Subject: Inflatable robot arm with a hand, for our lab

Hello,

We study robots that work among people, and we need an inflatable arm with a gripping hand that can bump into someone without hurting them. We would build about five a year for our own experiments, at around €3,000 each in parts and labour, with no budget for production tooling.

It hangs on an upright panel indoors and should reach 1 m from it. It must hold 2 kg at arm's length and close round a 50 mm ball. It should rise 25° above level, drop 60° below, swing 70° to one side and fold its elbow to 90°. We want 60°/s at the shoulder and 90°/s at the elbow. Without its tubes it may weigh 1.2 kg. Someone will hang on it one day, so it has to survive a straight pull of 700 N along the arm.

The panel has eight M6 bolts on a 140 mm circle, standing out 15 to 17 mm. Our valve cabinet gives 3.5 bar through ten valve channels and one unswitched outlet, and has three pressure inputs. Its sockets sit 750 mm below the mount's centre. One takes twelve 6 mm tubes and a 10 mm hose, one an 8 mm bore hose on a keyed plug that fits no workshop air line, and one a 5.5 x 2.1 mm plug for 5 V. The stop button shuts all the valves, and the arm must then stay where it is with its load.

Our infrared cameras must be able to follow its base and its hand. Punctures will happen, so our technician must be able to replace whatever leaks and keep the rest.

Our workshop is a general prototyping one, for textiles, plastics, wood, metal and electronics, and we have outside suppliers for casting, moulding, composites and springs.

Regards,
The soft robotics group

**Design reasoning**

**What 2 kg at arm's length asks**

1. **Three driven joints: lift, swing, elbow.** Links of 295, 95 and 335 mm, then 360 mm to the knuckles and 76 mm of finger, reach 1,161 mm from the panel. The load sits in the palm, 768 mm from the lift axis, 673 mm from the swing axis and 338 mm from the elbow.
   - Lift: 2 × 9.81 × 0.768 = 15 N m, plus about 1 N m for the arm itself.
   - Swing: 2 × 9.81 × 0.673 = 13 N m, when the arm hangs low and swings out.
   - Elbow: 2 × 9.81 × 0.338 = 7 N m.

2. **Air muscles at the joints.** A geared motor for 16 N m weighs about half a kilogram, so three would use up the 1.2 kg. Braided muscles that shorten by a quarter are light, but too long. Turning the lift joint 105° on a 45 mm lever takes 82 mm of stroke and so 330 mm of muscle, more than the 295 mm root link. Pouches that push right beside the hinge need no such length.

**Cloth for the load, film for the air**

3. **Inflated cloth tubes as links.** A tube wrinkles at about πpr³/2. At the elbow's 56 mm radius that is 97 N m against 7. Strength alone would allow a much thinner tube; the diameter is there to give the muscles a face to push on.

4. **Sailcloth of 0.5 mm.** The root is the widest place, at 85 mm radius, and carries 0.35 × 85 = 30 N/mm of the cloth's 150. Two rows of stitches bear 70 N/mm. The root's lengthwise seam has three.

5. **Separate bladders.** Stitched cloth leaks, and shut valves hold the arm only if the air stays in. Each link and muscle therefore has its own welded bladder. Link and flexor bladders are film on a stretch knit, slightly undersized, so they lean on their covers. Covers close with two outward lips that can be unpicked, except the root's, which opens at its mount. A leaking bladder therefore comes out alone.

**A hinge with nothing hard in it**

6. **Chisel ends.** Each link narrows between two flat faces to a straight edge. A folded cloth tape joins two edges, which gives a definite axis and leaves a wedge on each side for a muscle. A tube that bends anywhere along its length would have no fixed axis to control.

7. **Steeper faces on the shoulder link.** Its two hinges stand at right angles, only 95 mm apart. With the upper arm's 36° faces, the two ends would need 2 × 61 × 0.707 / tan 36° = 119 mm where they pass each other. At 51° they need 70 mm.

8. **Two kinds of muscle.** The inner wedge closes to 8° at full swing and full elbow, about 6 mm at 45 mm from the hinge. Only a flat-folding bellows fits: at the elbow, eight cloths and eight films stack to 5.2 mm, cords aside. The outer wedge never closes below 66°, so a ball of five or six gores fits there and swells further.

9. **Torque.** A bellows cell has about 3,500 mm² inside its weld, centred 45 mm from the hinge. That gives 0.35 × 3,500 × 45 = 55 N m while flat, and less as it bulges. I rate the joints at 28, 20 and 13 N m against 16, 13 and 7. These ratings are estimates to be tested. Polyethylene cords of 1.5 mm run along the gore seams and round the bellows' windows, and take the muscles' pull back to the hinge.

**Ten channels, four digits**

10. **Three fingers and a thumb.** Six muscles leave four of the ten channels. Each digit is one chamber, flat on the palm side and pleated over its knuckles, so it curls as it fills and wraps round what it meets. A springy 6 mm tube inside brings the air and straightens it again.

11. **Grip.** The digit's section is 420 mm², centred 9.5 mm from the knuckle hinge: 0.35 × 420 × 9.5 = 1.4 N m when straight. I rate it at 0.7 N m when bent to 45°. At 76 mm that is 9 N a finger, or 27 N for three against a 20 N load. The margin shrinks as they curl further. Round a 50 mm bar, though, their push passes at most 38 mm from a knuckle. Twice the load, for which grippers are usually sized, then asks 2 × 20 / 3 × 0.038 = 0.5 N m of each finger, and I expect about 0.58 N m at 54°. A 50 mm ball has only thumb, index and middle finger to hold it, as the third closes beside it, but even in steel it weighs just 0.5 kg.

**Getting it onto the panel**

12. **Plywood disc, 163 × 18 mm.** It takes M6 inserts 13 mm long in blind holes, so no sharp end meets the bladder. It weighs about 255 g; an 8 mm aluminium plate would weigh 450 g. A 3 mm aluminium ring traps the cloth flange against it. The disc goes in edgewise through the flange's 118 mm opening: its cross-section measures 362 mm round, the opening 371 mm.

13. **Feed.** A turned polyurethane boss is welded to the root's bladder. Its nut clamps the doubled cloth between two curved washers, so the cloth takes any tug on the hose.

**Air and wires**

14. **Outside lines.** Twelve 6 mm tubes serve muscles and digits. Four muscle tubes hang from a strap on the root. The elbow's two and the hand's six pass under a strap above the elbow, with slack loops at the joints. The hand's lines step down to 3 mm and 2 mm and end in the digits' roots, so none crosses a knuckle.

15. **Link supply.** The unswitched outlet fills the links in series through a 12 mm hose with a 4 bar relief valve. Links and muscles share one pressure, so no muscle dents its link. The three pressure inputs read the links, thumb and index finger.

16. **Markers.** Two infrared LED boards sit on the root and one at the wrist.

**Making five a year without tooling**

- Covers, muscles, tapes and straps: cut flat on the laser, then folded, rolled and sewn. Moulded muscles would need a mould for each shape, which five arms cannot repay.
- Link and flexor bladders, dished leaves, palm and back of the hand: shaped over simple blocks.
- Other bellows leaves, and the second film under each bellows port: plain film, cut flat.
- Disc routed; clamp ring laser cut and countersunk; boss turned and milled; washers printed in PETG; marker boards etched and soldered.
- Bought: ports, ferrules, reducers, hose fittings, lock nut, O-ring, relief valve, plugs, the digits' tubes and latex balloons, inserts and screws.

**Order of assembly**

1. Weld ports and boss into the open bladder parts, each bellows port on its second film, close the bladders and test for leaks.
2. Sew the muscle covers, then sew each joint on its open chisel faces.
3. Sew the links and the hand, with its 2 mm lines already on the digits' ports, and join them from the root outward.
4. Roll up each bladder but the root's, thread it in and sew the lips from outside.
5. Put in the root's bladder, disc and ring; tighten the feed.
6. Bolt to the panel, pass the tubes under their straps and connect them, fit the markers, and fill slowly behind a guard.

**Check against the brief**

- Reach 1 m: met, 1,161 mm.
- Mass 1.2 kg: not shown yet. I estimate 1.04 kg with the supply plugs but without the padded covers below; to be weighed with them.
- 2 kg at arm's length: to be tested. The ratings exceed the need at all three joints, but I expect the swing muscle to fade to about 16 N m near 70°, against 13. The elbow's fade near 90° and the twist that a bent arm puts on the hinge tapes are not worked out, and must be before release.
- 50 mm ball: fits with the knuckles at 45° to 54° of their 65°; hold to be tested.
- Angles: to be tested. The hinges allow 30° up, 75° down, 85° swing and 100° elbow. Unloaded, I expect swing to stall near 77° and elbow near 96°, so the last degrees come only when pushed.
- Speeds: to be tested.
- 700 N pull: to be tested together with the muscles' pull, and at the forearm only, since the fingers can't hold that much. It adds 700 / 108 = 6.5 N/mm at the narrowest hinge tape, where seams bear 70.
- Holding when stopped: to be tested. The hold is springy.
- Bolts: they fit, reaching 11.5 to 13.5 mm into 15 mm holes on the 140 mm circle, but must be turned from behind the panel. Whether they can be is still to be asked.
- Sockets, channels and inputs: met, with twelve tubes, two hoses and a 5 V plug, ten channels for six muscles and four digits, and three pressures read.
- Cameras: three marker boards placed, but their LEDs and sockets aren't in the model yet; sight lines to be tested.
- Soft contact: missed. Links, hinges and muscles are cloth and film, but ports, steel ferrules, reducers, marker boards and the root's brass feed fittings are hard. All of these need padded cloth covers before anyone is bumped, with windows for the LEDs; their weight comes out of the 160 g in hand. How thick the padding must be, and how it clears the tubes and the moving joints, has still to be worked out, and the model doesn't have these covers. Contact is to be tested once they are on.
- Replaceable leaks: met. The root's bladder needs the arm off the panel, and a digit's balloon needs that digit unpicked from the palm.
- Cost €3,000: not costed; parts and sewing hours must be priced before release. Flat cutting, simple blocks and bought fittings serve it.

One trade-off I accept: the cloth sags and twists, perhaps 35 mm at the forearm, so control relies on the cameras. A straight arm lowered 75° hangs 836 mm below the mount; if the floor is level with the sockets, the elbow must bend from just before 60° down. The 60° drop of a straight arm therefore stays open until the group gives the floor's height. The film round the bellows' ports stretches most. A leaf of 0.25 mm alone would bear 0.4 / 0.25 = 1.6 times the stress that it has with a second film of 0.15 mm, which lies under each port's flange and reaches into the rim weld. It will probably still leak first. At the lift joint such a leak lets arm and load down on whoever is below, so before release the film needs a test by repeated filling under load. A puncture in that bellows drops them too, and so can a large one in a link, or in a swing or elbow muscle that holds the load up. Among people that hazard stays open: links and joints need a second means of holding, such as two separately sealed chambers in each bladder, which has still to be designed. Until then the floor below a loaded arm must be marked off and kept clear.

design.py (build123d, millimetres) builds the pieces and their assembly, and ends with product, the parts list, where each made piece names the folder of its shop programs. Part 1 of 3:

FILE: design.py
"""Inflatable cloth arm with a three-fingered hand, for mounting on an upright panel.

Each link is a cloth sleeve round a film bladder, and narrows at a joint like a chisel. Two chisel
edges and a tape make a hinge. The wedge on each side of it holds a muscle, sewn from flat panels
round a bladder: filling the flexor, a ball of gores, bends the joint, and filling the extensor, a
bellows of crescents, straightens it. Each digit has a plain palm side and pleated knuckles on its
back. It curls as it fills, and a springy tube inside it straightens it again.

A link's frame has x along it and z along the hinge at its start; the joint bends toward +y.
A place on a link is (x, angle from +y toward +z).
"""

import math
from collections import Counter
from functools import cache
from itertools import pairwise
from typing import NamedTuple

from build123d import *


# Skeleton
ROOT_HEIGHT = 750  # above the plugs on the floor
ROOT_LENGTH, SHOULDER_LENGTH, UPPER_LENGTH, FOREARM_LENGTH = 295, 95, 335, 264  # the forearm's to its wrist seam
LIFT_BEND, SWING_BEND, ELBOW_BEND = 60, 71, 92
LIFT_RANGE, SWING_RANGE, ELBOW_RANGE = (-30, 75), (-15, 85), (0, 100)  # from the straight arm

# Stock
CLOTH = 0.5  # links: coated polyester sailcloth of 150 N/mm, of which the root's hoop takes 30; stitches and chance wrinkles are left off
MUSCLE_CLOTH = 0.4  # 120 N/mm, of which a muscle takes 30
HAND_CLOTH = 0.35  # 90 N/mm, of which a digit takes 5; it is coated with polyurethane, so that it welds to the digits' ports
# Seams of links and muscles have two rows of V207 polyester thread at 3 mm. They bear 70 N/mm
# The root's lengthwise seam has three rows on each side, and so have the flaps on the flexors' caps
WEBBING = 1
PAPER = 0.2
# Bladders are of polyurethane film on a knit that stretches to twice its size: they seal, and lean on their covers
FILM, LINING = 0.4, 0.3  # in the links, and in the flexors
LEAF = 0.25
WELD = 5  # every bladder seam is a flat flange that stands outward, film on film, between two jaws that both stay outside
COLLAR = 3  # leaves room for a jaw where a bladder leans over its flange
BLADDER_INSET = 1.5  # a link bladder's outside below its chisel faces' outside
SLIT = 0.1  # degrees between the edges of a butt seam, which has a strip behind it
LAP, DIGIT_LAP = 10, 6  # of every sewn seam, and of those in the digits
GREY = "#adb3bb fabric"
PUNCH_START, PUNCH_REACH = 2, 9  # before and past the inside of a wall
FOLD, TIGHT_FOLD = 1, 0.5  # inside radius of a fold, and of a seam allowance
FLAPS, NOTCH, HINGE_NOTCH = 24, 1.5, 4  # an allowance round a curve is clipped into so many flaps, this far apart
# Notches and darts are drawn open; the seam runs over them and draws them shut
# Each cover has a long opening for the sewing machine's arm and for the bladder. Two lips stand out along it, and are sewn together last, from outside
WELT_FLAPS, WELT_ROOM, WELT_TAPER = range(2, 10), 2, 2.5  # a link's is as long as these flaps; its cuff is cut back so far, and the welt's flaps narrow so much a side


class Chisel(NamedTuple):
    """The end of a link: its radius, the slope of its two faces, and the length of its cuff."""

    radius: float
    bevel: float
    length: float
    welted: bool = False  # the link's opening lies here, under the extensor


ROOT_CHISEL = Chisel(63, 33, 118)
SHOULDER_CHISEL = Chisel(61, 51, SHOULDER_LENGTH, welted=True)
UPPER_CHISEL = Chisel(61, 36, 98)
ELBOW_CHISEL = Chisel(56, 36, 93, welted=True)

# Root mount
RING_T, OPENING_D = 3.04, 118  # bladder and disc are buttoned in through the cloth flange's opening
DISC_T, DISC_D, DISC_CHAMFER = 18, 163, 1
DISC_X, FLANGE_LAP = RING_T + CLOTH, 12
BOLTS, BOLT_CIRCLE, BOLT_HOLE = 8, 140, 6.6  # for eight M6 bolts, which stand 15 to 17 out of the panel
SCREWS, SCREW_LENGTH, SCREW_HOLE, SCREW_PILOT, SCREW_HEAD = 4, 16, 4.5, 2.8, 8
INSERT_D, INSERT_LENGTH, INSERT_SOCKET, INSERT_LEAD = 12, 13, 4, 3.5
INSERT_PILOT, INSERT_DEPTH, SCREW_DEPTH = 9.5, 15, 14  # blind, so that nothing sharp meets the bladder
# The panel that it is bolted to belongs to the room, and is left out.

# Sleeves: x and outside radius at each end
ROOT_SLEEVE = (DISC_X, 85, ROOT_LENGTH - ROOT_CHISEL.length + LAP, ROOT_CHISEL.radius + CLOTH)
UPPER_SLEEVE = (UPPER_CHISEL.length - LAP, 62, UPPER_LENGTH - ELBOW_CHISEL.length + LAP, ELBOW_CHISEL.radius + CLOTH)
FOREARM_SLEEVE = (ELBOW_CHISEL.length - LAP, 58, FOREARM_LENGTH + LAP / 2, 30)
SHOULDER_SLEEVE = (0, SHOULDER_CHISEL.radius, SHOULDER_LENGTH, SHOULDER_CHISEL.radius)
SEAM, FOREARM_SEAM = 90, 190  # where the lengthwise seams lie
CUFF_SEAM, SHOULDER_SEAM = 7.5, 322.5  # where the cloth is shortest, each on the middle of a face's flap
LINE_HOLES = [(245 + 5 * (k % 2), 115 + 10 * k, 4.5) for k in range(6)]  # the hand's lines enter the forearm: x, angle, diameter

# Tapes and straps
SEAM_TAPE, ROOT_SEAM_TAPE, CUFF_TAPE, ROOT_CUFF_TAPE = (156, 6), (168, 6), (72, 8), (101, 8)
CUFF_TAPE_GAP = 7  # from the hinge
BACKING_SPAN, SHOULDER_BACKING_SPAN = 30, 24  # degrees; a strip along the whole of each butt seam carries the hoop load
SHOULDER_TAPE, SHOULDER_TAPE_AT = (24, 5), (34, 112)
RIM_TAPE_WIDTH, RIM_TAPE_SPAN = 4, 160  # over the seam between the root's cuff and its face
HINGE_PATCH, HINGE_PATCH_SPAN = (4, 51), 52  # doubles the root's cuff at each end of the lift hinge: from and to this far from it
FEED_PATCH, FEED_PATCH_AT, FEED_PATCH_SPAN = (19, 73), 5, 72  # doubles the root's sleeve round the feed
HEM_WIDTH, PIPING_WIDTH = 10, 3
TABS, TAB = 6, (16, 12)
HINGE_TAPE_LEG, HINGE_TAPE_SHORT = 15, 2  # it stops short of each end of the hinge
BAND_REACH, BAND_WIDTH, BAND_TIP, BAND_ANGLE = 44, 22, 6, 118
BAND_SETBACK = 6  # from the hinge, onto the root cuff's tape
BAND_STEPS = ((9, (-17, 110), 1.5), (2, (-34, 68), 1.5))  # from its middle, over the extensor and over the flexor
STRAP_WIDTH, STRAP_STEP, STRAP_LAP, STRAP_TAIL = 12, 1.2, 20, 3  # it laps its own start by an angle


class Strap(NamedTuple):
    """A loop of webbing, drawn out on one side by the tubes under it."""

    x: float
    radius: float  # inside, of its two round ends
    straight: float  # between them
    offset: float  # of its middle, toward the tubes
    toward: float
    tilt: float


ROOT_STRAP = Strap(135, 70.7, 7.5, 3.7, 0, 4)
UPPER_STRAP = Strap(92, 62.1, 7.5, 3.5, 290, 0)
ELBOW_STRAP = Strap(252, 56.9, 16.5, 5.4, 165, 11)
FOREARM_STRAP = Strap(79, 58, 15.5, 5.2, 146, -15)
WRIST_STRAP = Strap(252, 33.8, 3.5, 0.5, 180, 9)
MASKING_WIDTH = 18
MASKING_ARCH = (6, (-73, 2), 2.6, (60, 1), 3)  # from its middle to one foot
MASKING_PLACES = ((110, 123), (128, 143), (174, 119), (193, 149))
FLAG_X, FLAG_WIDTH = 77, 10
BUNDLE_ANGLE, BUNDLE_STEP, BUNDLE_RADIUS, REDUCER_X = 126, 6.4, 61.2, 86  # the hand's six tubes, side by side on the forearm

# Link bladders: x and outside radius
ROOT_BLADDER = ((22, 79), (24, 80.8), (168, 64), (177, 61.3), (295, 61.3))
SHOULDER_BLADDER = ((0, 59.3), (95, 59.3))
UPPER_BLADDER = ((0, 59.3), (125, 59.3), (238, 55.5), (245, 54.3), (335, 54.3))
# The forearm's runs on through the palm to the roots of the digits. Its rows are as the palm's, and leave room for the lines under the hand's back
FOREARM_BLADDER = (
    (10, -54.3, 54.3, -54.3, 54.3, 2),
    (102, -53.2, 53.2, -53.2, 53.2, 2),
    (232, -34, 34, -34, 34, 2),
    (242, -30.8, 32.5, -31.3, 32, 2),
    (269, -26.8, 28.5, -27.3, 28, 2),
    (284, -26.9, 28.6, -33, 31, 2.1),
    (302, -24.2, 26, -37.3, 34.3, 2.3),
    (326, -18.2, 20, -39.8, 36.3, 2.8),
    (346, -12.7, 14.5, -41.3, 38.3, 3.6),
    (364, -9.7, 11.5, -41.3, 38.3, 4.5),
)
PORT_ROOM, THUMB_ROOM = 14, 11  # between it and the fingers' seats, and round the thumb's port


class Flexor(NamedTuple):
    """A ball of gores in the wedge outside a bend, as cut square to the hinge through its middle."""

    first: float  # direction of its first wall
    gap: float  # angle to its second wall
    half: float  # half the hinge's length
    seams: tuple  # share of the gap, and distance from the hinge
    port: tuple  # gore, share of its width, and heading
    opening: int  # the seam that is sewn last, on one of the walls


def flexor(bend, before, after, **shape):
    return Flexor(180 + before.bevel, 180 + bend - before.bevel - after.bevel, min(before.radius, after.radius), **shape)


LIFT_FLEXOR = flexor(
    LIFT_BEND, ROOT_CHISEL, SHOULDER_CHISEL,
    seams=((0, 110), (0.2, 85), (0.36, 75), (0.48, 61), (0.66, 70), (0.83, 69), (1, 68)), port=(0, 0.7, 150), opening=6,
)
SWING_FLEXOR = flexor(
    SWING_BEND, SHOULDER_CHISEL, UPPER_CHISEL,
    seams=((0, 68), (0.2, 65), (0.4, 64), (0.6, 66), (0.8, 76), (1, 100)), port=(1, 0.55, 170), opening=0,
)
ELBOW_FLEXOR = flexor(
    ELBOW_BEND, ELBOW_CHISEL, ELBOW_CHISEL,
    seams=((0, 85), (0.25, 67), (0.375, 67), (0.5, 67), (0.625, 67), (0.75, 67), (1, 90)), port=(0, 0.8, 195), opening=0,
)
GORES = {"Lift": "ABCDEF", "Swing": "ABCDE", "Elbow": "ABBBCD"}
GORE_STEPS, GORE_RISE, GORE_FOLD = 16, 68, 4  # a gore bends between the flaps of its allowance, up to this angle on each side of its middle
CAP_DROP = 3  # a flat cap gathers the gores' ends, this far short of each end of the hinge
CAP_LAP, CAP_TAPERS = 12, (3, 8)  # the walls' flaps lie so far on the caps, and narrow so much at the hinge and at the rim
LIP, LIP_STEPS, PORT_STEP = 7, range(3, 13), 4  # the lips of a flexor's opening, the steps that have them, and the step with the port
LINING_INSET, LINING_SAG, LINING_SEAM = 0.7, 0.3, 3  # a flexor bladder's outside below the middle of the walls, the more below the gores, and its seam above the walls
BLADDER_TAPE, BLADDER_TAPE_AT = (20, 24), 30  # on each wall, this far from the hinge
CORD_D = 1.5  # hollow-braided polyethylene of 2.5 kN
GATHER_D, GATHER_START, GATHERS = 1.6, 0.03, ((2, 0.08), (3, 0.18), (4, 0.32), (5, 0.5), (6, 0.72))  # the step at which each leaves the seam, and how far it crosses the gore


class Bellows(NamedTuple):
    """The crescents of an extensor, which are sewn in pairs along their inner edges, and pair to pair along their outer ones."""

    reach: float  # of the outer seam, from the hinge
    half: float  # half its length along the hinge
    window: tuple  # the same two of the inner edge
    pitch: float


class Extensor(NamedTuple):
    """A bellows in the wedge inside a bend."""

    middle: float  # direction
    bellows: Bellows
    pairs: int
    heading: float  # of its port, from straight away from the hinge


def extensor(bend, before, after, bellows, **shape):
    return Extensor((180 + bend + after.bevel - before.bevel) / 2, bellows, **shape)


SHOULDER_BELLOWS, ELBOW_BELLOWS = Bellows(86, 52, (48, 32), 7.1), Bellows(86, 48, (48, 28), 5.15)
LIFT_EXTENSOR = extensor(LIFT_BEND, ROOT_CHISEL, SHOULDER_CHISEL, SHOULDER_BELLOWS, pairs=5, heading=-15)
SWING_EXTENSOR = extensor(SWING_BEND, SHOULDER_CHISEL, UPPER_CHISEL, SHOULDER_BELLOWS, pairs=3, heading=110)
ELBOW_EXTENSOR = extensor(ELBOW_BEND, ELBOW_CHISEL, ELBOW_CHISEL, ELBOW_BELLOWS, pairs=3, heading=100)
CRESCENT_SLOPE = (5, 4)  # a pair's crescents part this far inside their outer seams, in the middle and at the ends
CRESCENT_STEPS, DART, POLE_CLIP = range(-80, 81, 20), 1.2, 6  # their rims have darts between these angles, and stop this far from their points
# An extensor's bladder has a flat cell of two leaves in each flap. A ring weld round a hole joins each cell to the next
LEAF_START, LEAF_OVAL, LEAF_CORNER = 15, (69, 44), 6  # on the hinge's side the rim's weld lies on the flat, clear of dish and ring
RING_AT, RING_HOLE, RING_DISH = 32, 10, 28  # from the hinge; one leaf of each cell is dished there
EAR_AT, EAR_ANGLE, EAR_LENGTH, EAR_WIDTH = (82, 18), 28, 22, 32  # the first cell runs out through the outer seam, square to it, with free film all round its port
EAR_STRAIGHT, EAR_SETBACK = 20, 3  # the outer seam is straight for so long under the ear, and falls back so far to the ear's edges

# Air fittings
ARM_BAR, RELIEF_BAR = 3.5, 4  # links, muscles and digits have one regulator, so that no muscle dents the link that it pushes on
TUBE_D, LINE_D, FINE_D, HOSE_D, GREY_HOSE_D, WIRE_D = 6, 3, 2, 12, 10, 1.1
PORT_STEM, PORT_FLANGE, PORT_HEIGHT, PORT_REACH, PORT_BARB, PORT_BORE = 6, 12, 11, 6, 7, 3
PORT_DOUBLER = (28, 0.15)  # a second film under the flange of an extensor's port, which reaches 3 mm into the ear's weld
EAR_PORT_FLANGE = (16, 0.25)  # an extensor's port has a flat round flange, which leaves a weld of 5 mm all round its stem
FERRULE, HOSE_FERRULE = (0.4, 6), (0.6, 12)  # wall and length; crimped over each port's barb, and at both ends of the orange push-on hose
PUSH_ON = (3, 1.25)  # Y piece and relief valve hold their hoses with no ferrule: barbs on each tail, and their size over the bore's
DIGIT_PORT_D, DIGIT_PORT_FLANGE, DIGIT_PORT_DEPTH, DIGIT_PORT_SPLAY = 8, 11, 8, 25
DIGIT_PORT_REACH, DIGIT_PORT_BARB, THUMB_PORT_TURN = 3, 4, 55
ROOT_PORT = (150, 28, -10)  # place and heading
SHOULDER_PORTS = ((24, 86, 72), (69, 184, 72))
UPPER_PORTS = ((208, 305, 225), (228, 285, 0))
FOREARM_PORT = (118, 295, 180)
FEED = (46, 14)  # where the hose enters the root
BOSS_D, BOSS_PITCH, BOSS_THREAD, BOSS_HEIGHT, BOSS_FLANGE, BOSS_RIM = 22, 1.5, 11, 14.5, 34, 2.5  # M22 x 1.5, ISO 261
BOSS_FLATS, BOSS_FLAT_HEIGHT, NUT_FLATS, NUT_HEIGHT = 19, 5, 27, 4
SADDLES, SADDLE_BORE = (2.8, 1.2), 22.5  # under and over the cloth, each as thick as this along the root
BOSS_LEAD, BARB_HEX, REDUCER_COLLAR = 1, 6, 6
TEE_AT, TEE_BODY, TEE_BRANCH, TEE_ANGLE = (-52, -31, 603), 14, 17, 45
PLUG_D, PLUG_HEIGHT, PLUG_CIRCLE, HOSE_PLUG_HEIGHT, POWER_PLUG_HEIGHT = 56, 40, 42, 32, 34
HOSE_PLUG_AT, POWER_PLUG_AT, RELIEF_AT = (-40, -30, 0), (-15, -60, 0), (-40, -30, 130)
RELIEF_D, RELIEF_LENGTH, RELIEF_CAP, HOSE_TAIL = 18, 24, 30, 16
# The tubes lie in a loop on the floor, which pays out as the arm rises
RISE_AT, RISE_RADIUS, LOOP_RADIUS, LOOP_RUN, PLUG_FLANGE = (-280, -70), 110, 80, 60, 62
TUBING, ORANGE, LATEX = "#e4e8e6 plastic", "#f2461a plastic", "#d9c9a0 rubber"
G14_D, G14_PITCH = 13.157, 1.337  # G1/4, ISO 228
SEAL_BORE, SEAL_CORD, SEAL_SEAT_D, SEAL_SEAT_DEPTH = 13, 1.5, 16, 1.2  # the O-ring is squeezed by a fifth, outside the thread's mouth, and has room to bulge

# Hand. Palm rows: x, back and front, lower and upper edge, fullness. The first two lie on the forearm's sleeve
PALM = (
    (FOREARM_LENGTH - LAP / 2, -32.2, 32.2, -32.2, 32.2, 2),
    (FOREARM_LENGTH + LAP / 2, -30.7, 30.7, -30.7, 30.7, 2),
    (284, -29.8, 29.8, -34.5, 32.8, 2.1),
    (302, -27, 27, -38.5, 35.5, 2.3),
    (326, -21, 21, -41, 37.5, 2.8),
    (346, -15.5, 15.5, -42.5, 39.5, 3.6),
    (364, -12.5, 12.5, -42.5, 39.5, 4.5),
)
DIGIT_DEPTH, DIGIT_BEVEL, FLEXURE = 21, 9, 1.5
DIGIT_WIDTHS, DIGIT_CORNERS = (26, 14), (2.5, 3)  # of the palm side and of the back, to the sharp corner, and their radii
PALM_FLAT, BACK_FLAT = 9, 4.6  # half of what lies flat inside the palm side and inside the back
DIGIT_SEAM = 3.5  # the lengthwise seam begins this far above the palm side
KNUCKLE_X, FAN_RADIUS, FAN_Z = 360, 221, -28.5  # the fingers fan out from one point
THUMB_X, THUMB_Z, THUMB_REACH = 293, 16, 33  # the thumb points away from this place in the palm, and begins this far from it
THUMB_TILT, THUMB_LEAN, THUMB_TURN = 30, 12, 35  # toward the palm side, toward the fingers, and about itself, so that it curls onto the index finger's tip
PAD, PAD_FLARE = 16, 8  # the low swelling that it stands on: its depth, and how much it widens
ROOT_BAND, PHALANX, THUMB_PHALANX, TIP, NOSE_STEPS = 8, 22, 32, 32, 4
GRIP_AT = (338, 42, 14)  # the middle of a 50 mm ball between palm, thumb and fingers
GRIP = {"thumb": 46, "index": 45, "middle": 48, "third": 54}  # the knuckles round that ball; the tips of thumb and index meet
HAND_ROLL = -14  # about the forearm's axis
OPEN, BENT, CURLED = 15, 45, 60
KNUCKLE_NAMES = {OPEN: "Open", BENT: "Bent", CURLED: "Curled"}
KNUCKLE_RANGE = (0, 65)
FINGERS = {"index": (14, (OPEN, BENT, BENT)), "middle": (7, (OPEN, BENT, BENT)), "third": (0, (BENT, BENT, CURLED))}  # splay, bends
THUMB = (OPEN, BENT)
SENSED = ("thumb", "index")  # a second line reads the pressure in these, for a pinch
# A knuckle has a crest at each end and a dent between them. All three hold about the same cloth
PLEATS = {  # crest and dent, each from the hinge and half across, and the notch in the allowance
    OPEN: ((30, 13), (18.5, 3), 4.5),
    BENT: ((27, 11), (20.5, 5.5), 2.5),
    CURLED: ((25.5, 10.5), (23, 7), 1.5),
}
PLEAT_START = (7, 10)  # the folds of its sides begin this far from the hinge, and the sharp ones of the crests this far
CHEEK, CHEEK_AT = (2, 15, 11), 12.9  # on each side of a knuckle's tape, tacked over the start of these folds: width at its foot and at its top, and height
GUIDE, GUIDE_AT = (17, 12, 14.5), 9  # the same of the tape's far end, which stands up round the stay
# The stay is a 6 x 4 tube of hard polyurethane, from the digit's port to its tip. It brings the air and is the return spring
STAY_SOCKET = (6, 2)  # it is glued in between these depths, behind a flared mouth
STAY_HOLE, STAY_HEIGHT = 9, 7  # it slides in a hole in each guide, this far above the palm side
STAY_SLIDE, STAY_SPARE = 5.7, 3  # for each knuckle's whole range; what is left beyond the last guide in a fist
BALLOON = 0.25  # the wall of a digit's bladder, a seamless latex balloon that is drawn over the stay, glued and whipped on; 0.3 bar swell it to the cloth

# Marker boards
BOARD, BOARD_T, BOARD_CORNER = (22, 9), 1, 1
SOCKET_PITCH, SOCKET_HEIGHT = 1.25, 2.2  # JST GH, one at each end
ROOT_MARKER, WRIST_MARKER = (21, 68), (274, 124)
LOWER_MARKER = (23, 33)  # under the root, where the second pair of leads ends

# Frames of the links
ROOT = Location(Plane((0, 0, ROOT_HEIGHT), x_dir=(-1, 0, 0), z_dir=(0, -1, 0)))
START = Rot(0, 180, 0)  # a chisel that points back along its link
ROOT_END, SHOULDER_END, UPPER_END = Pos(ROOT_LENGTH, 0, 0), Pos(SHOULDER_LENGTH, 0, 0) * Rot(90, 0, 0), Pos(UPPER_LENGTH, 0, 0)
LIFT = ROOT * ROOT_END
SHOULDER = LIFT * Rot(0, 0, LIFT_BEND)
SWING = SHOULDER * SHOULDER_END
UPPER = SWING * Rot(0, 0, SWING_BEND)
ELBOW = UPPER * UPPER_END
FOREARM = ELBOW * Rot(0, 0, ELBOW_BEND)
HAND = FOREARM * Rot(HAND_ROLL, 0, 0)
THUMB_AXIS = Pos(THUMB_X, 0, THUMB_Z) * Rot(-THUMB_TILT, THUMB_LEAN, THUMB_TURN) * Pos(0, 0, THUMB_REACH)
THUMB_ROOT = THUMB_AXIS * Location(Plane.ZX) * Pos(0, DIGIT_DEPTH / 2, 0)
FINGER_ROOTS = {name: Pos(KNUCKLE_X - FAN_RADIUS, DIGIT_DEPTH / 2, FAN_Z) * Rot(0, -splay, 0) * Pos(FAN_RADIUS, 0, 0) for name, (splay, _) in FINGERS.items()}
DIGIT_ROOTS = {**FINGER_ROOTS, "thumb": THUMB_ROOT}
BRANCH = Pos(0, 0, TEE_BODY / 5) * Rot(0, 180 - TEE_ANGLE, 0)
UP, DOWN = (Align.CENTER, Align.CENTER, Align.MIN), (Align.CENTER, Align.CENTER, Align.MAX)


# ---------------------------------------------------------------- geometry


def polar(angle, radius=1):
    return Vector(radius, 0, 0).rotate(Axis.Z, angle)


def around(x, angle, radius):
    """A point beside a link's axis."""
    return Vector(x, radius, 0).rotate(Axis.X, angle)


def radius_at(rows, x):
    x0, r0, x1, r1 = rows
    return r0 + (r1 - r0) * (x - x0) / (x1 - x0)


def lying_on(rows, x, angle, lift=0):
    """A frame on a sleeve: x along the cloth, z out of it."""
    along = around(rows[2], angle, rows[3]) - around(rows[0], angle, rows[1])
    return Location(Plane(around(x, angle, radius_at(rows, x) + lift), x_dir=along, z_dir=along.cross(around(0, angle - 90, 1))))


def seat(body, start, way, heading):
    """A frame where a ray leaves a body: z out of it, x as near to the heading as the surface lets it."""
    point, normal = max(body.find_intersection_points(Axis(start, way)), key=lambda hit: hit[0].dot(way))
    return Plane(point, x_dir=heading - normal * heading.dot(normal), z_dir=normal)


def punch(frame, diameter):
    return Solid.make_cylinder(diameter / 2, PUNCH_START + PUNCH_REACH, frame.offset(-PUNCH_START))


def chisel_planes(chisel, inset=0, end=Location()):
    """The two faces of a chisel, looking into the link. They stand back from the hinge by the hinge tape."""
    normals = [polar(180 + side * (90 - chisel.bevel)) for side in (1, -1)]
    return [Plane(end * Plane(n * (CLOTH + inset), z_dir=n).location) for n in normals]


def strip_line(steps, thickness, level):
    """Edges along a strip at a level over its underside, which starts at the origin. A step is a length, or (angle, inside radius)."""
    point, way, edges = Vector(0, level), Vector(1, 0), []
    for step in steps:
        if isinstance(step, tuple):
            angle, radius = step
            centre = point + way.rotate(Axis.Z, 90) * (radius + thickness - level if angle > 0 else -radius - level)
            middle, end = (centre + (point - centre).rotate(Axis.Z, angle * share) for share in (0.5, 1))
            edges.append(Edge.make_three_point_arc(point, middle, end))
            point, way = end, way.rotate(Axis.Z, angle)
        else:
            edges.append(Edge.make_line(point, point + way * step))
            point = point + way * step
    return edges


def strip(steps, width, thickness, both_ways=False):
    under, over = strip_line(steps, thickness, 0), strip_line(steps, thickness, thickness)
    with BuildPart() as piece:
        with BuildSketch(Plane.XZ):
            with BuildLine():
                add(under + over)
                Line(under[0] @ 0, over[0] @ 0)
                Line(under[-1] @ 1, over[-1] @ 1)
            make_face()
        extrude(amount=width / 2, both=True)
        if both_ways:
            mirror(about=Plane.YZ)
    return piece.part


def patch(size, thickness=CLOTH):
    with BuildPart() as piece:
        Box(*size, thickness, align=UP)
    return piece.part


# ---------------------------------------------------------------- folded panels


class Facet(NamedTuple):
    """A flat of a folded panel, on the middle of its cloth."""

    crease: tuple  # start and end of the fold that it hangs on, if any
    rim: list  # anticlockwise from that start to that end: corners, and the facets that hang on this one
    radius: float = TIGHT_FOLD
    holes: tuple = ()  # centre and diameter


def facing(facet):
    corners = [*facet.crease[::-1], *(point for item in facet.rim for point in (item.crease if isinstance(item, Facet) else [item]))]
    return sum((p.cross(q) for p, q in pairwise(corners + corners[:1])), Vector()).normalized()


def fold(facet, flap, thickness):
    """The angle by which a flap turns up from a facet, and the lengths that the rounded fold takes from each."""
    along, up = (flap.crease[1] - flap.crease[0]).normalized(), facing(facet)
    out, onward = along.cross(up), along.cross(facing(flap))
    angle = math.atan2(onward.dot(up), onward.dot(out))
    setback = (flap.radius + thickness / 2) * math.tan(abs(angle) / 2)
    return math.degrees(angle), out * setback, onward * setback


def flats_and_folds(facet, thickness, setback=Vector()):
    up, outline = facing(facet), [point + setback for point in facet.crease[::-1]]
    half = up * (thickness / 2)
    for item in facet.rim:
        if isinstance(item, Facet):
            angle, before, after = fold(facet, item, thickness)
            p, q = (point - before for point in item.crease)
            axis = Axis(p + up * math.copysign(item.radius + thickness / 2, angle), (p - q) * angle)
            yield Solid.revolve(Face(Wire.make_polygon([p - half, q - half, q + half, p + half])), abs(angle), axis)
            yield from flats_and_folds(item, thickness, after)
            outline += [p, q]
        else:
            outline.append(item)
    holes = [Wire.make_circle(diameter / 2, Plane(centre - half, z_dir=up)) for centre, diameter in facet.holes]
    yield Solid.extrude(Face(Wire.make_polygon([point - half for point in outline]), holes), up * thickness)


def panel(facet, thickness):
    """One flat piece of cloth, folded."""
    with BuildPart() as piece:
        add(list(flats_and_folds(facet, thickness)))
    return piece.part


def ladder(rungs, rights=None, lefts=None, holes=None):
    """A row of facets. Each rung is a fold: its right end, its left end and its radius. The rest is listed by the facet's number."""
    onward = list(rungs[-1][:2])
    for k, (right, left, radius) in reversed(list(enumerate(rungs[:-1]))):
        on_right, on_left, its_holes = ((items or {}).get(k, ()) for items in (rights, lefts, holes))
        onward = [Facet((right, left), [*on_right, *onward, *on_left], radius, its_holes)]
    return onward[0]


def slid(point, way, shift):
    """A point, moved along a way until it has come as far as the shift in that one's direction."""
    return point + way * (shift.dot(shift) / way.dot(shift))


def tab(start, end, ways, under=0, back=None, clip=NOTCH / 2):
    """One flap of a clipped allowance, with its two sides. To lie under the cloth that it meets, its fold moves along back."""
    along = (end - start).normalized()
    roots, sink = (start + along * clip, end - along * clip), along.cross(ways[0]).normalized() * under
    return Facet([slid(root, back, sink) for root in roots] if under else roots, [root + way + sink for root, way in zip(roots, ways)])


# ---------------------------------------------------------------- link covers


def sleeve(rows, seam=SEAM, cuts=(), holes=(), span=360 - SLIT):
    """A flat panel rolled up and butted along its seam, or a strip of it opposite the seam. Holes are (x, angle, diameter)."""
    x0, r0, x1, r1 = rows
    with BuildPart() as piece:
        with BuildSketch(Plane.XY.rotated((seam + 180 - span / 2, 0, 0))):
            Polygon((x0, r0 - CLOTH), (x1, r1 - CLOTH), (x1, r1), (x0, r0), align=None)
        revolve(axis=Axis.X, revolution_arc=span)
        if cuts:
            for plane in cuts:
                split(bisect_by=plane)
            thicken(min(piece.faces().filter_by(GeomType.CYLINDER), key=lambda face: face.radius), -CLOTH, mode=Mode.REPLACE)  # squares the cut edges
        for x, angle, diameter in holes:
            add(punch(Plane(lying_on(rows, x, angle, -1)), diameter), mode=Mode.SUBTRACT)
    return piece.part


def cuff_rows(chisel):
    return (-chisel.length, chisel.radius, 0, chisel.radius)


def layer(rows, start, end, lift):
    """The rows of a panel that lies on a sleeve, or with a negative lift inside it."""
    return (start, radius_at(rows, start) + lift, end, radius_at(rows, end) + lift)


def flap_fold(plane, rows, x, angle, clips=(0, 0)):
    """The fold in a plane from which a flap runs along a sleeve, touching its inside with both edges, and the sleeve's direction there."""
    radius = radius_at(rows, x) - CLOTH
    half = radius * math.sin(math.pi / FLAPS) - NOTCH / 2
    wall = Plane(lying_on(rows, x, angle, math.sqrt(radius**2 - half**2) - radius - 1.5 * CLOTH))
    return *(plane.intersect(Axis(wall.origin + wall.y_dir * side, wall.x_dir)) for side in (half - clips[0], clips[1] - half)), wall.x_dir


def turned_in(start, end, way=Vector(-1, 0, 0), length=LAP, taper=-math.inf):
    """A flap whose sides run along the link, unless they must close in by the taper to find room in the flat."""
    along = (end - start).normalized()
    side = way * (length / way.cross(along).length)
    skew = side.dot(along)
    return tab(start, end, (side + along * max(taper - skew, 0), side - along * max(taper + skew, 0)), clip=0)


def wing_folds(chisel, depth, wing=0):
    """Round one half of a chisel face, from one end of the hinge to the other; the wing 0 is on the extensor's side."""
    plane, count, short = chisel_planes(chisel, depth)[wing], FLAPS // 2, (HINGE_NOTCH - NOTCH) / 2
    return [flap_fold(plane, cuff_rows(chisel), 0, 180 * (wing + (k + 0.5) / count) - 90, (short * (k == 0), short * (k == count - 1)))[:2] for k in range(count)]


def lip_edge(chisel, depth):
    """The edge of a lip along a link's opening. It lies in the plane of the chisel face, one allowance outside the cuff."""
    plane, edge = chisel_planes(chisel, depth)[0], []
    for k in range(2 * WELT_FLAPS.start, 2 * WELT_FLAPS.stop + 1):
        out = around(0, 180 * k / FLAPS - 90, 1)
        crook = chisel_planes(chisel, CLOTH)[0].intersect(Axis(out * chisel.radius, (1, 0, 0)))
        edge.append(crook + (out - plane.z_dir * out.dot(plane.z_dir)).normalized() * LAP + plane.z_dir * (depth - CLOTH))
    return edge


def chisel_face(chisel):
    """An oval panel, folded along the hinge, that closes a link. Its allowance is turned in and sewn to the cuff."""
    near, far = ([turned_in(*ends) for ends in wing_folds(chisel, CLOTH / 2, wing)] for wing in (0, 1))
    low, high = (Vector(-1.5 * CLOTH / math.sin(math.radians(chisel.bevel)), 0, point.Z) for point in (near[0].crease[0], near[-1].crease[1]))
    if chisel.welted:
        near = [turned_in(*flap.crease, taper=0) for flap in near]
        near[WELT_FLAPS.start : WELT_FLAPS.stop] = lip_edge(chisel, CLOTH / 2)
    return Facet((), [*near, Facet((high, low), far, FOLD)])


def welt(chisel):
    """The second lip of a link's opening. Its flaps are sewn into the cuff while that is open at both ends."""
    folds = wing_folds(chisel, 1.5 * CLOTH)[WELT_FLAPS.start : WELT_FLAPS.stop]
    flaps = [turned_in(end, start, taper=WELT_TAPER) for start, end in folds]
    return Facet((), [*flaps[::-1], *lip_edge(chisel, 1.5 * CLOTH)])


def cuff_cuts(chisel, end=Location()):
    return [chisel_planes(chisel, WELT_ROOM * chisel.welted, end)[0], chisel_planes(chisel, 0, end)[1]]


def sleeve_holes(link):
    """The holes through which the ports of a link's bladder come out."""
    holes = [(link_port(link, port).offset(BLADDER_INSET + FILM).origin.X, port[1], PORT_STEM + 1) for port in BLADDERS[link].ports]
    return [(*FEED, SADDLE_BORE)] * (link == "root") + holes + LINE_HOLES * (link == "forearm")


SHOULDER_CUTS = cuff_cuts(SHOULDER_CHISEL, START) + cuff_cuts(SHOULDER_CHISEL, SHOULDER_END)
HEM = layer(ROOT_SLEEVE, DISC_X, DISC_X + HEM_WIDTH, CLOTH)


def make_root_sleeve():
    return sleeve(ROOT_SLEEVE, holes=sleeve_holes("root"))


def make_root_hem():
    return sleeve(HEM)


def make_root_cuff():
    return sleeve(cuff_rows(ROOT_CHISEL), CUFF_SEAM, cuts=cuff_cuts(ROOT_CHISEL))


def make_shoulder_sleeve():
    return sleeve(SHOULDER_SLEEVE, cuts=SHOULDER_CUTS, holes=sleeve_holes("shoulder"), seam=SHOULDER_SEAM)


def make_upper_cuff():
    return sleeve(cuff_rows(UPPER_CHISEL), CUFF_SEAM, cuts=cuff_cuts(UPPER_CHISEL))


def make_upper_sleeve():
    return sleeve(UPPER_SLEEVE, holes=sleeve_holes("upper"))


def make_elbow_cuff():
    return sleeve(cuff_rows(ELBOW_CHISEL), CUFF_SEAM, cuts=cuff_cuts(ELBOW_CHISEL))


def make_forearm_sleeve():
    return sleeve(FOREARM_SLEEVE, FOREARM_SEAM, holes=sleeve_holes("forearm"))


def make_root_face():
    return panel(chisel_face(ROOT_CHISEL), CLOTH)


def make_shoulder_face():
    return panel(chisel_face(SHOULDER_CHISEL), CLOTH)


def make_upper_face():
    return panel(chisel_face(UPPER_CHISEL), CLOTH)


def make_elbow_face():
    return panel(chisel_face(ELBOW_CHISEL), CLOTH)


def make_shoulder_welt():
    return panel(welt(SHOULDER_CHISEL), CLOTH)


def make_elbow_welt():
    return panel(welt(ELBOW_CHISEL), CLOTH)


# ---------------------------------------------------------------- tapes and straps


def hinge_steps(muscle):
    return (HINGE_TAPE_LEG, (180 - muscle.gap, FOLD), HINGE_TAPE_LEG)


def hinge_width(muscle):
    return 2 * (muscle.half - HINGE_TAPE_SHORT)


def hinge_place(muscle):
    """The hinge tape lies between the flexor and the two chisel faces, with its fold on the axis."""
    turn = 180 - muscle.gap
    setback = (FOLD if turn > 0 else FOLD + CLOTH) * math.tan(math.radians(abs(turn) / 2))
    up = polar(muscle.first + 90)
    return Location(Plane(polar(muscle.first, HINGE_TAPE_LEG + setback) - up * CLOTH, x_dir=-polar(muscle.first), z_dir=up))


def loop_steps(strap):
    """Once round, and on outside its own start."""
    return (strap.straight, (180, strap.radius), strap.straight, (180, strap.radius + STRAP_STEP / 2), strap.straight,
        (STRAP_LAP, strap.radius + STRAP_STEP), STRAP_TAIL)


def loop_place(strap):
    ring = Pos(around(strap.x, strap.toward, strap.offset)) * Rot(strap.toward, 0, 0) * Rot(0, 0, -strap.tilt)
    return ring * Rot(180, 0, 0) * Rot(0, 0, -90) * Pos(-strap.straight / 2, 0, -strap.radius - WEBBING)


def masking_place(x, angle):
    """A strip of masking tape stands on the forearm with both feet."""
    foot, radius = strip_line(MASKING_ARCH, PAPER, 0)[-1] @ 0.5, radius_at(FOREARM_SLEEVE, x)
    return lying_on(FOREARM_SLEEVE, x, angle) * Pos(0, 0, math.sqrt(radius**2 - foot.X**2) - radius - foot.Y) * Rot(0, 0, 90)


class Overlay(NamedTuple):
    """A strip of cloth that follows a sleeve."""

    rows: tuple
    middle: float
    span: float
    cuts: tuple = ()
    holes: tuple = ()


def overlay(strip):
    return sleeve(strip.rows, strip.middle - 180, strip.cuts, strip.holes, strip.span)


ON_ROOT_CUFF, ROOT_RIM = layer(cuff_rows(ROOT_CHISEL), -ROOT_CHISEL.length, 0, CLOTH), RIM_TAPE_WIDTH * math.sin(math.radians(ROOT_CHISEL.bevel))
ROOT_BACKING = Overlay(layer(ROOT_SLEEVE, DISC_X + FLANGE_LAP, ROOT_SLEEVE[2] - LAP, -CLOTH), SEAM, BACKING_SPAN)
UPPER_BACKING = Overlay(layer(UPPER_SLEEVE, UPPER_SLEEVE[0] + LAP, UPPER_SLEEVE[2] - LAP, -CLOTH), SEAM, BACKING_SPAN)
FOREARM_BACKING = Overlay(layer(FOREARM_SLEEVE, FOREARM_SLEEVE[0] + LAP, FOREARM_SLEEVE[2], -CLOTH), FOREARM_SEAM, BACKING_SPAN)
SHOULDER_BACKING = Overlay(layer(SHOULDER_SLEEVE, 0, SHOULDER_LENGTH, CLOTH), SHOULDER_SEAM, SHOULDER_BACKING_SPAN, SHOULDER_CUTS)
RIM_TAPE = Overlay(ON_ROOT_CUFF, 0, RIM_TAPE_SPAN, (chisel_planes(ROOT_CHISEL)[0], -chisel_planes(ROOT_CHISEL, ROOT_RIM)[0]))
HINGE_DOUBLER = Overlay(layer(ON_ROOT_CUFF, -HINGE_PATCH[1], -HINGE_PATCH[0], 0), SEAM, HINGE_PATCH_SPAN, chisel_planes(ROOT_CHISEL, ROOT_RIM))
PIPING = (ROOT_SLEEVE[2], ROOT_CHISEL.radius + CLOTH, ROOT_SLEEVE[2] + PIPING_WIDTH, ROOT_CHISEL.radius + CLOTH)
FLAG_STEPS = (BUNDLE_RADIUS * math.sin(math.radians(BUNDLE_STEP / 2)), (-160, TUBE_D / 2), 1)


def make_lift_hinge_tape():
    return strip(hinge_steps(LIFT_FLEXOR), hinge_width(LIFT_FLEXOR), CLOTH)


def make_swing_hinge_tape():
    return strip(hinge_steps(SWING_FLEXOR), hinge_width(SWING_FLEXOR), CLOTH)


def make_elbow_hinge_tape():
    return strip(hinge_steps(ELBOW_FLEXOR), hinge_width(ELBOW_FLEXOR), CLOTH)


def make_crossing_band():
    """Webbing over each end of the lift hinge, where all its seams meet."""
    with BuildPart() as band:
        for steps, turn in zip(BAND_STEPS, (0, 180)):
            add(strip(steps, 2 * BAND_WIDTH, WEBBING), rotation=(0, 0, turn))
        with BuildSketch():
            with BuildLine():
                for side in (1, -1):
                    ThreePointArc((-BAND_REACH, side * BAND_TIP / 2), (0, side * BAND_WIDTH / 2), (BAND_REACH, side * BAND_TIP / 2))
                    Line((side * BAND_REACH, -BAND_TIP / 2), (side * BAND_REACH, BAND_TIP / 2))
            make_face()
        extrude(amount=BAND_REACH, both=True, mode=Mode.INTERSECT)
    return band.part


def make_seam_tape():
    return patch(SEAM_TAPE)


def make_cuff_tape():
    return patch(CUFF_TAPE)


def make_root_cuff_tape():
    return patch(ROOT_CUFF_TAPE)


def make_shoulder_tape():
    return patch(SHOULDER_TAPE)


def make_root_seam_tape():
    return patch(ROOT_SEAM_TAPE)


def make_root_backing():
    return overlay(ROOT_BACKING)


def make_shoulder_backing():
    return overlay(SHOULDER_BACKING)


def make_upper_backing():
    return overlay(UPPER_BACKING)


def make_forearm_backing():
    return overlay(FOREARM_BACKING)


def make_rim_tape():
    return overlay(RIM_TAPE)


def make_hinge_patch():
    return overlay(HINGE_DOUBLER)


def feed_doubler():
    return Overlay(layer(ROOT_SLEEVE, *FEED_PATCH, -CLOTH), FEED_PATCH_AT, FEED_PATCH_SPAN, holes=sleeve_holes("root")[:1])


def make_feed_patch():
    return overlay(feed_doubler())


def make_hem_tab():
    return patch(TAB, 2 * WEBBING)


def make_ring_tape():
    return sleeve(PIPING)


def make_root_strap():
    return strip(loop_steps(ROOT_STRAP), STRAP_WIDTH, WEBBING)


def make_upper_strap():
    return strip(loop_steps(UPPER_STRAP), STRAP_WIDTH, WEBBING)


def make_elbow_strap():
    return strip(loop_steps(ELBOW_STRAP), STRAP_WIDTH, WEBBING)


def make_forearm_strap():
    return strip(loop_steps(FOREARM_STRAP), STRAP_WIDTH, WEBBING)


def make_wrist_strap():
    return strip(loop_steps(WRIST_STRAP), STRAP_WIDTH, WEBBING)


def make_masking_tape():
    return strip(MASKING_ARCH, MASKING_WIDTH, PAPER, both_ways=True)


def make_tape_flag():
    return strip(FLAG_STEPS, FLAG_WIDTH, PAPER, both_ways=True)


# ---------------------------------------------------------------- link bladders


class Bladder(NamedTuple):
    rows: tuple
    ends: tuple  # each chisel, and its place
    ports: tuple
    crown: float = 0  # the angle of the middle of the half A, which has the ports


BLADDERS = {
    "root": Bladder(ROOT_BLADDER, ((ROOT_CHISEL, ROOT_END),), (ROOT_PORT,)),
    "shoulder": Bladder(SHOULDER_BLADDER, ((SHOULDER_CHISEL, START), (SHOULDER_CHISEL, SHOULDER_END)), SHOULDER_PORTS, 135),
    "upper": Bladder(UPPER_BLADDER, ((UPPER_CHISEL, START), (ELBOW_CHISEL, UPPER_END)), UPPER_PORTS, 270),
    "forearm": Bladder(FOREARM_BLADDER, ((ELBOW_CHISEL, START),), (FOREARM_PORT,), HAND_ROLL),
}


class Half(NamedTuple):
    """One half of a bladder, with the film on its inside. Filled, it folds its flange over and lies on its cover all round."""

    outside: Part
    inside: Part
    flange: Sketch
    seam: Plane  # looking into this half
    film: float
    holes: list  # frame and diameter


def fullness(turn, power):
    """The radius of a unit outline that is a circle at power 2 and squarer above it."""
    return (abs(math.cos(turn)) ** power + abs(math.sin(turn)) ** power) ** (-1 / power)


def oval(row, inset, count=24):
    x, back, front, low, high, power = row
    outline = [polar(360 * k / count, fullness(math.tau * k / count, power)) for k in range(count)]
    points = [(x, (back + front) / 2 + ((front - back) / 2 - inset) * p.Y, (low + high) / 2 - ((high - low) / 2 - inset) * p.X) for p in outline]
    return Wire(Edge.make_spline(points, periodic=True, parameters=list(range(count + 1))))


def feed_seat():
    """On the inside of the root's bladder, under the cloth, its doubler and a saddle washer."""
    return Plane(lying_on(ROOT_SLEEVE, *FEED)).offset(-2 * CLOTH - SADDLES[0] - FILM)


def bladder_ends(name, inset):
    return [plane for chisel, end in BLADDERS[name].ends for plane in chisel_planes(chisel, BLADDER_INSET + inset, end)]


@cache
def bladder_body(name, inset, weld=0):
    """A link's bladder; its ends stand back by the width of its weld."""
    rows, roll, back = BLADDERS[name].rows, Rot(HAND_ROLL, 0, 0), inset + weld
    walls = [*bladder_ends(name, back), Plane.YZ.offset(rows[0][0] + back)]
    with BuildPart() as body:
        if name == "forearm":
            add(Solid.make_loft([roll * oval(row, inset) for row in rows], ruled=True))
            walls += [-digit_seat(roll * root).offset(-PORT_ROOM - back) for root in FINGER_ROOTS.values()]
            with BuildSketch(roll * Pos(root_port(THUMB_ROOT).origin) * Rot(90, 0, 0)):
                RegularPolygon(THUMB_ROOM + back, 6, major_radius=False)
            extrude(amount=ELBOW_CHISEL.radius, both=True, mode=Mode.SUBTRACT)
        else:
            with BuildSketch():
                Polygon((rows[-1][0], 0), *((x, radius - inset) for x, radius in rows[::-1]), (rows[0][0], 0), align=None)
            revolve(axis=Axis.X)
        if name == "root":
            with Locations(feed_seat().offset(FILM - inset)):
                Cone(BOSS_FLANGE / 2 + 2, BOSS_FLANGE, BOSS_FLANGE / 5, align=UP, mode=Mode.SUBTRACT)
        for plane in walls:
            split(bisect_by=plane)
    return body.part


@cache
def link_port(name, port):
    x, angle, heading = port
    way = Vector(1, 0, 0).rotate(Axis((0, 0, 0), around(0, angle, 1)), heading)
    return seat(bladder_body(name, FILM, WELD), (x, 0, 0), around(0, angle, 1), way)


def over(outline, seam, body, slants=(), inset=0):
    """What of a body lies over an outline in the plane of its seam. Where a slanted end leans over the flange, it stands on a collar."""
    size = outline.bounding_box().diagonal
    with BuildPart() as pocket:
        extrude(outline, amount=size, dir=seam.z_dir)
        add(body, mode=Mode.INTERSECT)
        for end in (end for end in slants if end.z_dir.dot(seam.z_dir) > 0):
            with Locations(Plane(end.intersect(seam).position, x_dir=end.z_dir.cross(seam.z_dir), z_dir=seam.z_dir)), Locations((0, inset)):
                Box(2 * size, size, 2 * (COLLAR + inset), align=(Align.CENTER, Align.MAX, Align.CENTER), mode=Mode.SUBTRACT)
    return pocket.part


def link_half(name, side):
    """The half A is the side 1."""
    rows, _, its_ports, crown = BLADDERS[name]
    plan = Plane((0, 0, 0), x_dir=(1, 0, 0), z_dir=around(0, crown, -1))
    seam, slants, pockets = -plan if side > 0 else plan, bladder_ends(name, FILM + WELD) if crown % 90 else (), []
    edges = [(row[0], *row[3:5]) if name == "forearm" else (row[0], -row[1], row[1]) for row in rows]
    for inset in (0, FILM):
        with BuildSketch(plan) as outline:
            Polygon(*((x, low + WELD + inset) for x, low, _ in edges), *((x, high - WELD - inset) for x, _, high in edges[::-1]), align=None)
        pockets.append(over(outline.sketch, seam, bladder_body(name, inset, WELD), slants, inset))
    holes = [(feed_seat(), BOSS_D)] * (name == "root") + [(link_port(name, port), PORT_STEM) for port in its_ports]
    return Half(*pockets, section(bladder_body(name, 0), seam), seam, FILM, holes * (side > 0))


def hollow(outside, inside, holes=()):
    """A shell between two bodies, with punched holes: (frame, diameter)."""
    with BuildPart() as shell:
        add(outside)
        add(inside, mode=Mode.SUBTRACT)
        for frame, diameter in holes:
            add(punch(frame, diameter), mode=Mode.SUBTRACT)
    return shell.part


def flanged(half):
    with BuildPart() as blank:
        extrude(half.flange, amount=half.film, dir=half.seam.z_dir)
        add(half.outside)
    return hollow(blank.part, half.inside, half.holes)


def make_root_bladder_a():
    return flanged(link_half("root", 1))


def make_root_bladder_b():
    return flanged(link_half("root", -1))


def make_shoulder_bladder_a():
    return flanged(link_half("shoulder", 1))


def make_shoulder_bladder_b():
    return flanged(link_half("shoulder", -1))


def make_upper_bladder_a():
    return flanged(link_half("upper", 1))


def make_upper_bladder_b():
    return flanged(link_half("upper", -1))


def make_forearm_bladder_a():
    return flanged(link_half("forearm", 1))


def make_forearm_bladder_b():
    return flanged(link_half("forearm", -1))


# ---------------------------------------------------------------- flexors


def flexor_frame(muscle):
    """On the line in which the middles of its walls meet, with x along the first."""
    return Pos(polar(muscle.first + muscle.gap / 2, MUSCLE_CLOTH / 2 / math.sin(math.radians(muscle.gap / 2)))) * Rot(0, 0, muscle.first)


def meridian(muscle, middle, inset=0):
    """The points of an oval from cap to cap."""
    height = (muscle.half - CAP_DROP) / math.sin(math.radians(GORE_RISE)) - inset
    rises = [polar(GORE_RISE * (2 * k / GORE_STEPS - 1)) for k in range(GORE_STEPS + 1)]
    return [middle * rise.X + Vector(0, 0, height * rise.Y) for rise in rises]

def seam_points(muscle, k, origin=0):
    """Along one seam, with x toward the seam named as origin. Before the first seam and after the last lies the hinge."""
    share, reach = muscle.seams[k] if 0 <= k < len(muscle.seams) else (0, 0)
    return meridian(muscle, polar((share - muscle.seams[origin][0]) * muscle.gap, reach))


def tangents(points):
    return [(points[min(k + 1, GORE_STEPS)] - points[max(k - 1, 0)]).normalized() for k in range(GORE_STEPS + 1)]


def gore_edge(muscle, k, side):
    """The ends of a gore's folds along its second seam (side 1) or its first, and the flaps between them.

    Its flaps lie inside the next gore or the wall, and those of the opening lie outward on the wall's lip. An edge without flaps covers those of the gore before.
    """
    number = k + (side > 0)
    own, seam, other = (seam_points(muscle, number + side * step, k) for step in (-1, 0, 1))
    back, onward = ((points[0] - seam[0]).normalized() for points in (own, other))
    if side < 0 < k:
        folds = [slid(point, onward, way.cross(back).normalized() * MUSCLE_CLOTH) for point, way in zip(seam, tangents(seam))]
        return [point + back * ((start - point).dot(back) + FOLD) for point, start in zip(seam, folds)], {}
    inward = [way.cross(onward).normalized() * side for way in tangents(seam)]
    if number in (0, len(muscle.seams) - 1):
        clip, ways = NOTCH, [up.cross(way) * (side * LAP) for up, way in zip(inward, tangents(seam))]
    else:
        clip, ways = NOTCH / 2, [onward * min(LAP, (far - point).length / 2) for point, far in zip(seam, other)]
    flaps = {}
    for step in range(GORE_STEPS):
        lip = number == muscle.opening and step in LIP_STEPS
        sides = [way * (-LIP / LAP if lip else 1) for way in ways[step : step + 2][::side]]
        flaps[step] = [tab(*seam[step : step + 2][::side], sides, -MUSCLE_CLOTH if lip else MUSCLE_CLOTH, back, clip)]
    return [slid(point, back, up * MUSCLE_CLOTH) + back * TIGHT_FOLD for point, up in zip(seam, inward)], flaps


def gore_point(muscle, k, share, step):
    """A frame on the middle of a gore's cloth, in the middle of a step, with z out of the muscle."""
    (a, b), (c, d) = (seam_points(muscle, number, k)[step : step + 2] for number in (k, k + 1))
    return Plane((a + b) * ((1 - share) / 2) + (c + d) * (share / 2), x_dir=c - a, z_dir=(c - a).cross(b - a))


def gore(muscle, k):
    """It bends one way only, so it is cut flat. Its ends fold in under the caps."""
    (rights, right_flaps), (lefts, left_flaps) = gore_edge(muscle, k, 1), gore_edge(muscle, k, -1)
    rungs = [(right, left, GORE_FOLD if 0 < step < GORE_STEPS else FOLD) for step, (right, left) in enumerate(zip(rights, lefts))]
    first, last = ((*(point - Vector(point.X, point.Y).normalized() * LAP for point in rung[:2]), FOLD) for rung in (rungs[0], rungs[-1]))
    holes = {PORT_STEP: [(gore_point(muscle, *muscle.port[:2], PORT_STEP).origin, PORT_STEM + 1)] * (k == muscle.port[0])}
    return ladder([first, *rungs, last], *({step + 1: item for step, item in items.items()} for items in (right_flaps, left_flaps, holes)))


def flexor_wall(muscle):
    """Both walls in one, folded along the hinge. Each is sewn to its chisel face through the hinge tape only, and rolls off the face as the joint bends."""
    wings = []
    for number, side in ((0, 1), (len(muscle.seams) - 1, -1)):
        seam, inward = seam_points(muscle, number), polar(muscle.seams[number][0] * muscle.gap + 90 * side)
        if number == muscle.opening:
            lip = [point + inward.cross(way) * (side * LIP) for point, way in zip(seam, tangents(seam))]
            seam[LIP_STEPS.start + 1 : LIP_STEPS.stop] = lip[LIP_STEPS.start : LIP_STEPS.stop + 1]
        seam = seam[::side]
        start, end = (Vector(0, 0, point.Z) for point in (seam[0], seam[-1]))
        out, up = (seam[0] - start).normalized(), Vector(0, 0, 2 * side * MUSCLE_CLOTH)
        ways = (inward * CAP_LAP + out * CAP_TAPERS[0], inward * CAP_LAP - out * CAP_TAPERS[1])  # these flaps lie on the caps
        wings.append(((start, end), [tab(start - up, seam[0] - up, ways, clip=NOTCH), *seam, tab(seam[-1] + up, end + up, ways[::-1], clip=NOTCH)]))
    return Facet((), [*wings[0][1], Facet(*wings[1], FOLD - MUSCLE_CLOTH if muscle.gap < 180 else FOLD + CLOTH)])


def flexor_cap(muscle):
    rim = [Vector(*tuple(seam_points(muscle, k)[0])[:2]) for k in range(len(muscle.seams))]
    room = TIGHT_FOLD + MUSCLE_CLOTH / 2
    return Facet((), [
        slid(Vector(), polar(muscle.gap / 2), polar(90, room)),
        slid(rim[0], rim[1] - rim[0], polar(90, room)), *rim[1:-1], slid(rim[-1], rim[-2] - rim[-1], polar(muscle.gap - 90, room)),
    ])


@cache
def flexor_body(muscle, inset, weld=0):
    """A flexor's bladder; it stands back from gores and caps by the width of its weld."""
    corners = [polar(share * muscle.gap, reach) for share, reach in muscle.seams]
    depth = LINING_INSET + inset
    sides = [Plane(p, x_dir=q - p, z_dir=(q - p).rotate(Axis.Z, 90)).offset(depth + weld + LINING_SAG) for p, q in pairwise(corners)]
    lines = [Axis((0, 0, 0), corners[0]), *(Axis(side.origin, side.x_dir) for side in sides[:-1]), Axis((0, 0, 0), corners[-1])]
    ribs = [meridian(muscle, middle, depth + weld + LINING_SAG) for middle in [Vector(), *(side.intersect(line) for side, line in zip(sides + sides[-1:], lines))]]
    apex, far = slid(Vector(), polar(muscle.gap / 2), polar(90, depth)), 4 * muscle.half
    with BuildPart() as body:
        loft([Face(Wire.make_polygon(level)) for level in list(zip(*ribs))[::2]], ruled=True)
        with BuildSketch():
            Polygon(apex, *(apex + polar(muscle.gap * k / 3, far) for k in range(4)), align=None)
        extrude(amount=far, both=True, mode=Mode.INTERSECT)
    return body.part


@cache
def flexor_port(muscle):
    k, share, heading = muscle.port
    hole = Plane(Rot(0, 0, muscle.seams[k][0] * muscle.gap) * gore_point(muscle, k, share, PORT_STEP).location)
    return seat(flexor_body(muscle, LINING), hole.origin, hole.z_dir, polar(heading - muscle.first))


def flexor_half(muscle, side):
    """The half A (side 1) is a dome under the gores, and the half B a shallow dish on the walls."""
    first, last = (polar(share * muscle.gap, reach) for share, reach in (muscle.seams[0], muscle.seams[-1]))
    way = (first - last).normalized().rotate(Axis.Z, 90)
    seam = Plane(way * (max(first.dot(way), 0) + LINING_SEAM), x_dir=(0, 0, 1), z_dir=way * side)
    pockets = [over(section(flexor_body(muscle, inset, WELD), seam), seam, flexor_body(muscle, inset)) for inset in (0, LINING)]
    return Half(*pockets, section(flexor_body(muscle, 0), seam), seam, LINING, [(flexor_port(muscle), PORT_STEM)] * (side > 0))


def make_lift_flexor_wall():
    return panel(flexor_wall(LIFT_FLEXOR), MUSCLE_CLOTH)


def make_lift_flexor_cap():
    return panel(flexor_cap(LIFT_FLEXOR), MUSCLE_CLOTH)


def make_lift_gore_a():
    return panel(gore(LIFT_FLEXOR, 0), MUSCLE_CLOTH)


def make_lift_gore_b():
    return panel(gore(LIFT_FLEXOR, 1), MUSCLE_CLOTH)


def make_lift_gore_c():
    return panel(gore(LIFT_FLEXOR, 2), MUSCLE_CLOTH)


def make_lift_gore_d():
    return panel(gore(LIFT_FLEXOR, 3), MUSCLE_CLOTH)


def make_lift_gore_e():
    return panel(gore(LIFT_FLEXOR, 4), MUSCLE_CLOTH)


def make_lift_gore_f():
    return panel(gore(LIFT_FLEXOR, 5), MUSCLE_CLOTH)


def make_lift_flexor_bladder_a():
    return flanged(flexor_half(LIFT_FLEXOR, 1))


def make_lift_flexor_bladder_b():
    return flanged(flexor_half(LIFT_FLEXOR, -1))


def make_swing_flexor_wall():
    return panel(flexor_wall(SWING_FLEXOR), MUSCLE_CLOTH)


def make_swing_flexor_cap():
    return panel(flexor_cap(SWING_FLEXOR), MUSCLE_CLOTH)


def make_swing_gore_a():
    return panel(gore(SWING_FLEXOR, 0), MUSCLE_CLOTH)


def make_swing_gore_b():
    return panel(gore(SWING_FLEXOR, 1), MUSCLE_CLOTH)


def make_swing_gore_c():
    return panel(gore(SWING_FLEXOR, 2), MUSCLE_CLOTH)


def make_swing_gore_d():
    return panel(gore(SWING_FLEXOR, 3), MUSCLE_CLOTH)


def make_swing_gore_e():
    return panel(gore(SWING_FLEXOR, 4), MUSCLE_CLOTH)


def make_swing_flexor_bladder_a():
    return flanged(flexor_half(SWING_FLEXOR, 1))


def make_swing_flexor_bladder_b():
    return flanged(flexor_half(SWING_FLEXOR, -1))


def make_elbow_flexor_wall():
    return panel(flexor_wall(ELBOW_FLEXOR), MUSCLE_CLOTH)


def make_elbow_flexor_cap():
    return panel(flexor_cap(ELBOW_FLEXOR), MUSCLE_CLOTH)


def make_elbow_gore_a():
    return panel(gore(ELBOW_FLEXOR, 0), MUSCLE_CLOTH)


def make_elbow_gore_b():
    return panel(gore(ELBOW_FLEXOR, 1), MUSCLE_CLOTH)


def make_elbow_gore_c():
    return panel(gore(ELBOW_FLEXOR, 4), MUSCLE_CLOTH)


def make_elbow_gore_d():
    return panel(gore(ELBOW_FLEXOR, 5), MUSCLE_CLOTH)


def make_elbow_flexor_bladder_a():
    return flanged(flexor_half(ELBOW_FLEXOR, 1))


def make_elbow_flexor_bladder_b():
    return flanged(flexor_half(ELBOW_FLEXOR, -1))


# ---------------------------------------------------------------- extensors
# A flap's frame has the apex of the fan as its z axis, and y toward the next flap. Each wall is sewn to its chisel face along the hinge, from end to end.
# With both faces folded back, one seam through the walls, the crescents' tails and the cords then shuts the bellows like the back of a book.
# It lies 6 mm inside the tails' ends, and runs into both ends of the outer seams. The first flap's lips stay open for 60 mm at the ear until the bladder is in

BETWEEN = LEAF + MUSCLE_CLOTH / 2  # from the middle of a flap to the middle of its cloth


def flap_frame(muscle, k):
    """The flap 0 lies on the link before the joint. The walls touch the chisel faces."""
    half = muscle.pairs * muscle.bellows.pitch / 2
    apex = (LEAF + MUSCLE_CLOTH - CLOTH) / math.sin(math.radians(half))
    return Rot(0, 0, muscle.middle) * Pos(apex, 0, 0) * Rot(180, 0, k * muscle.bellows.pitch - half)
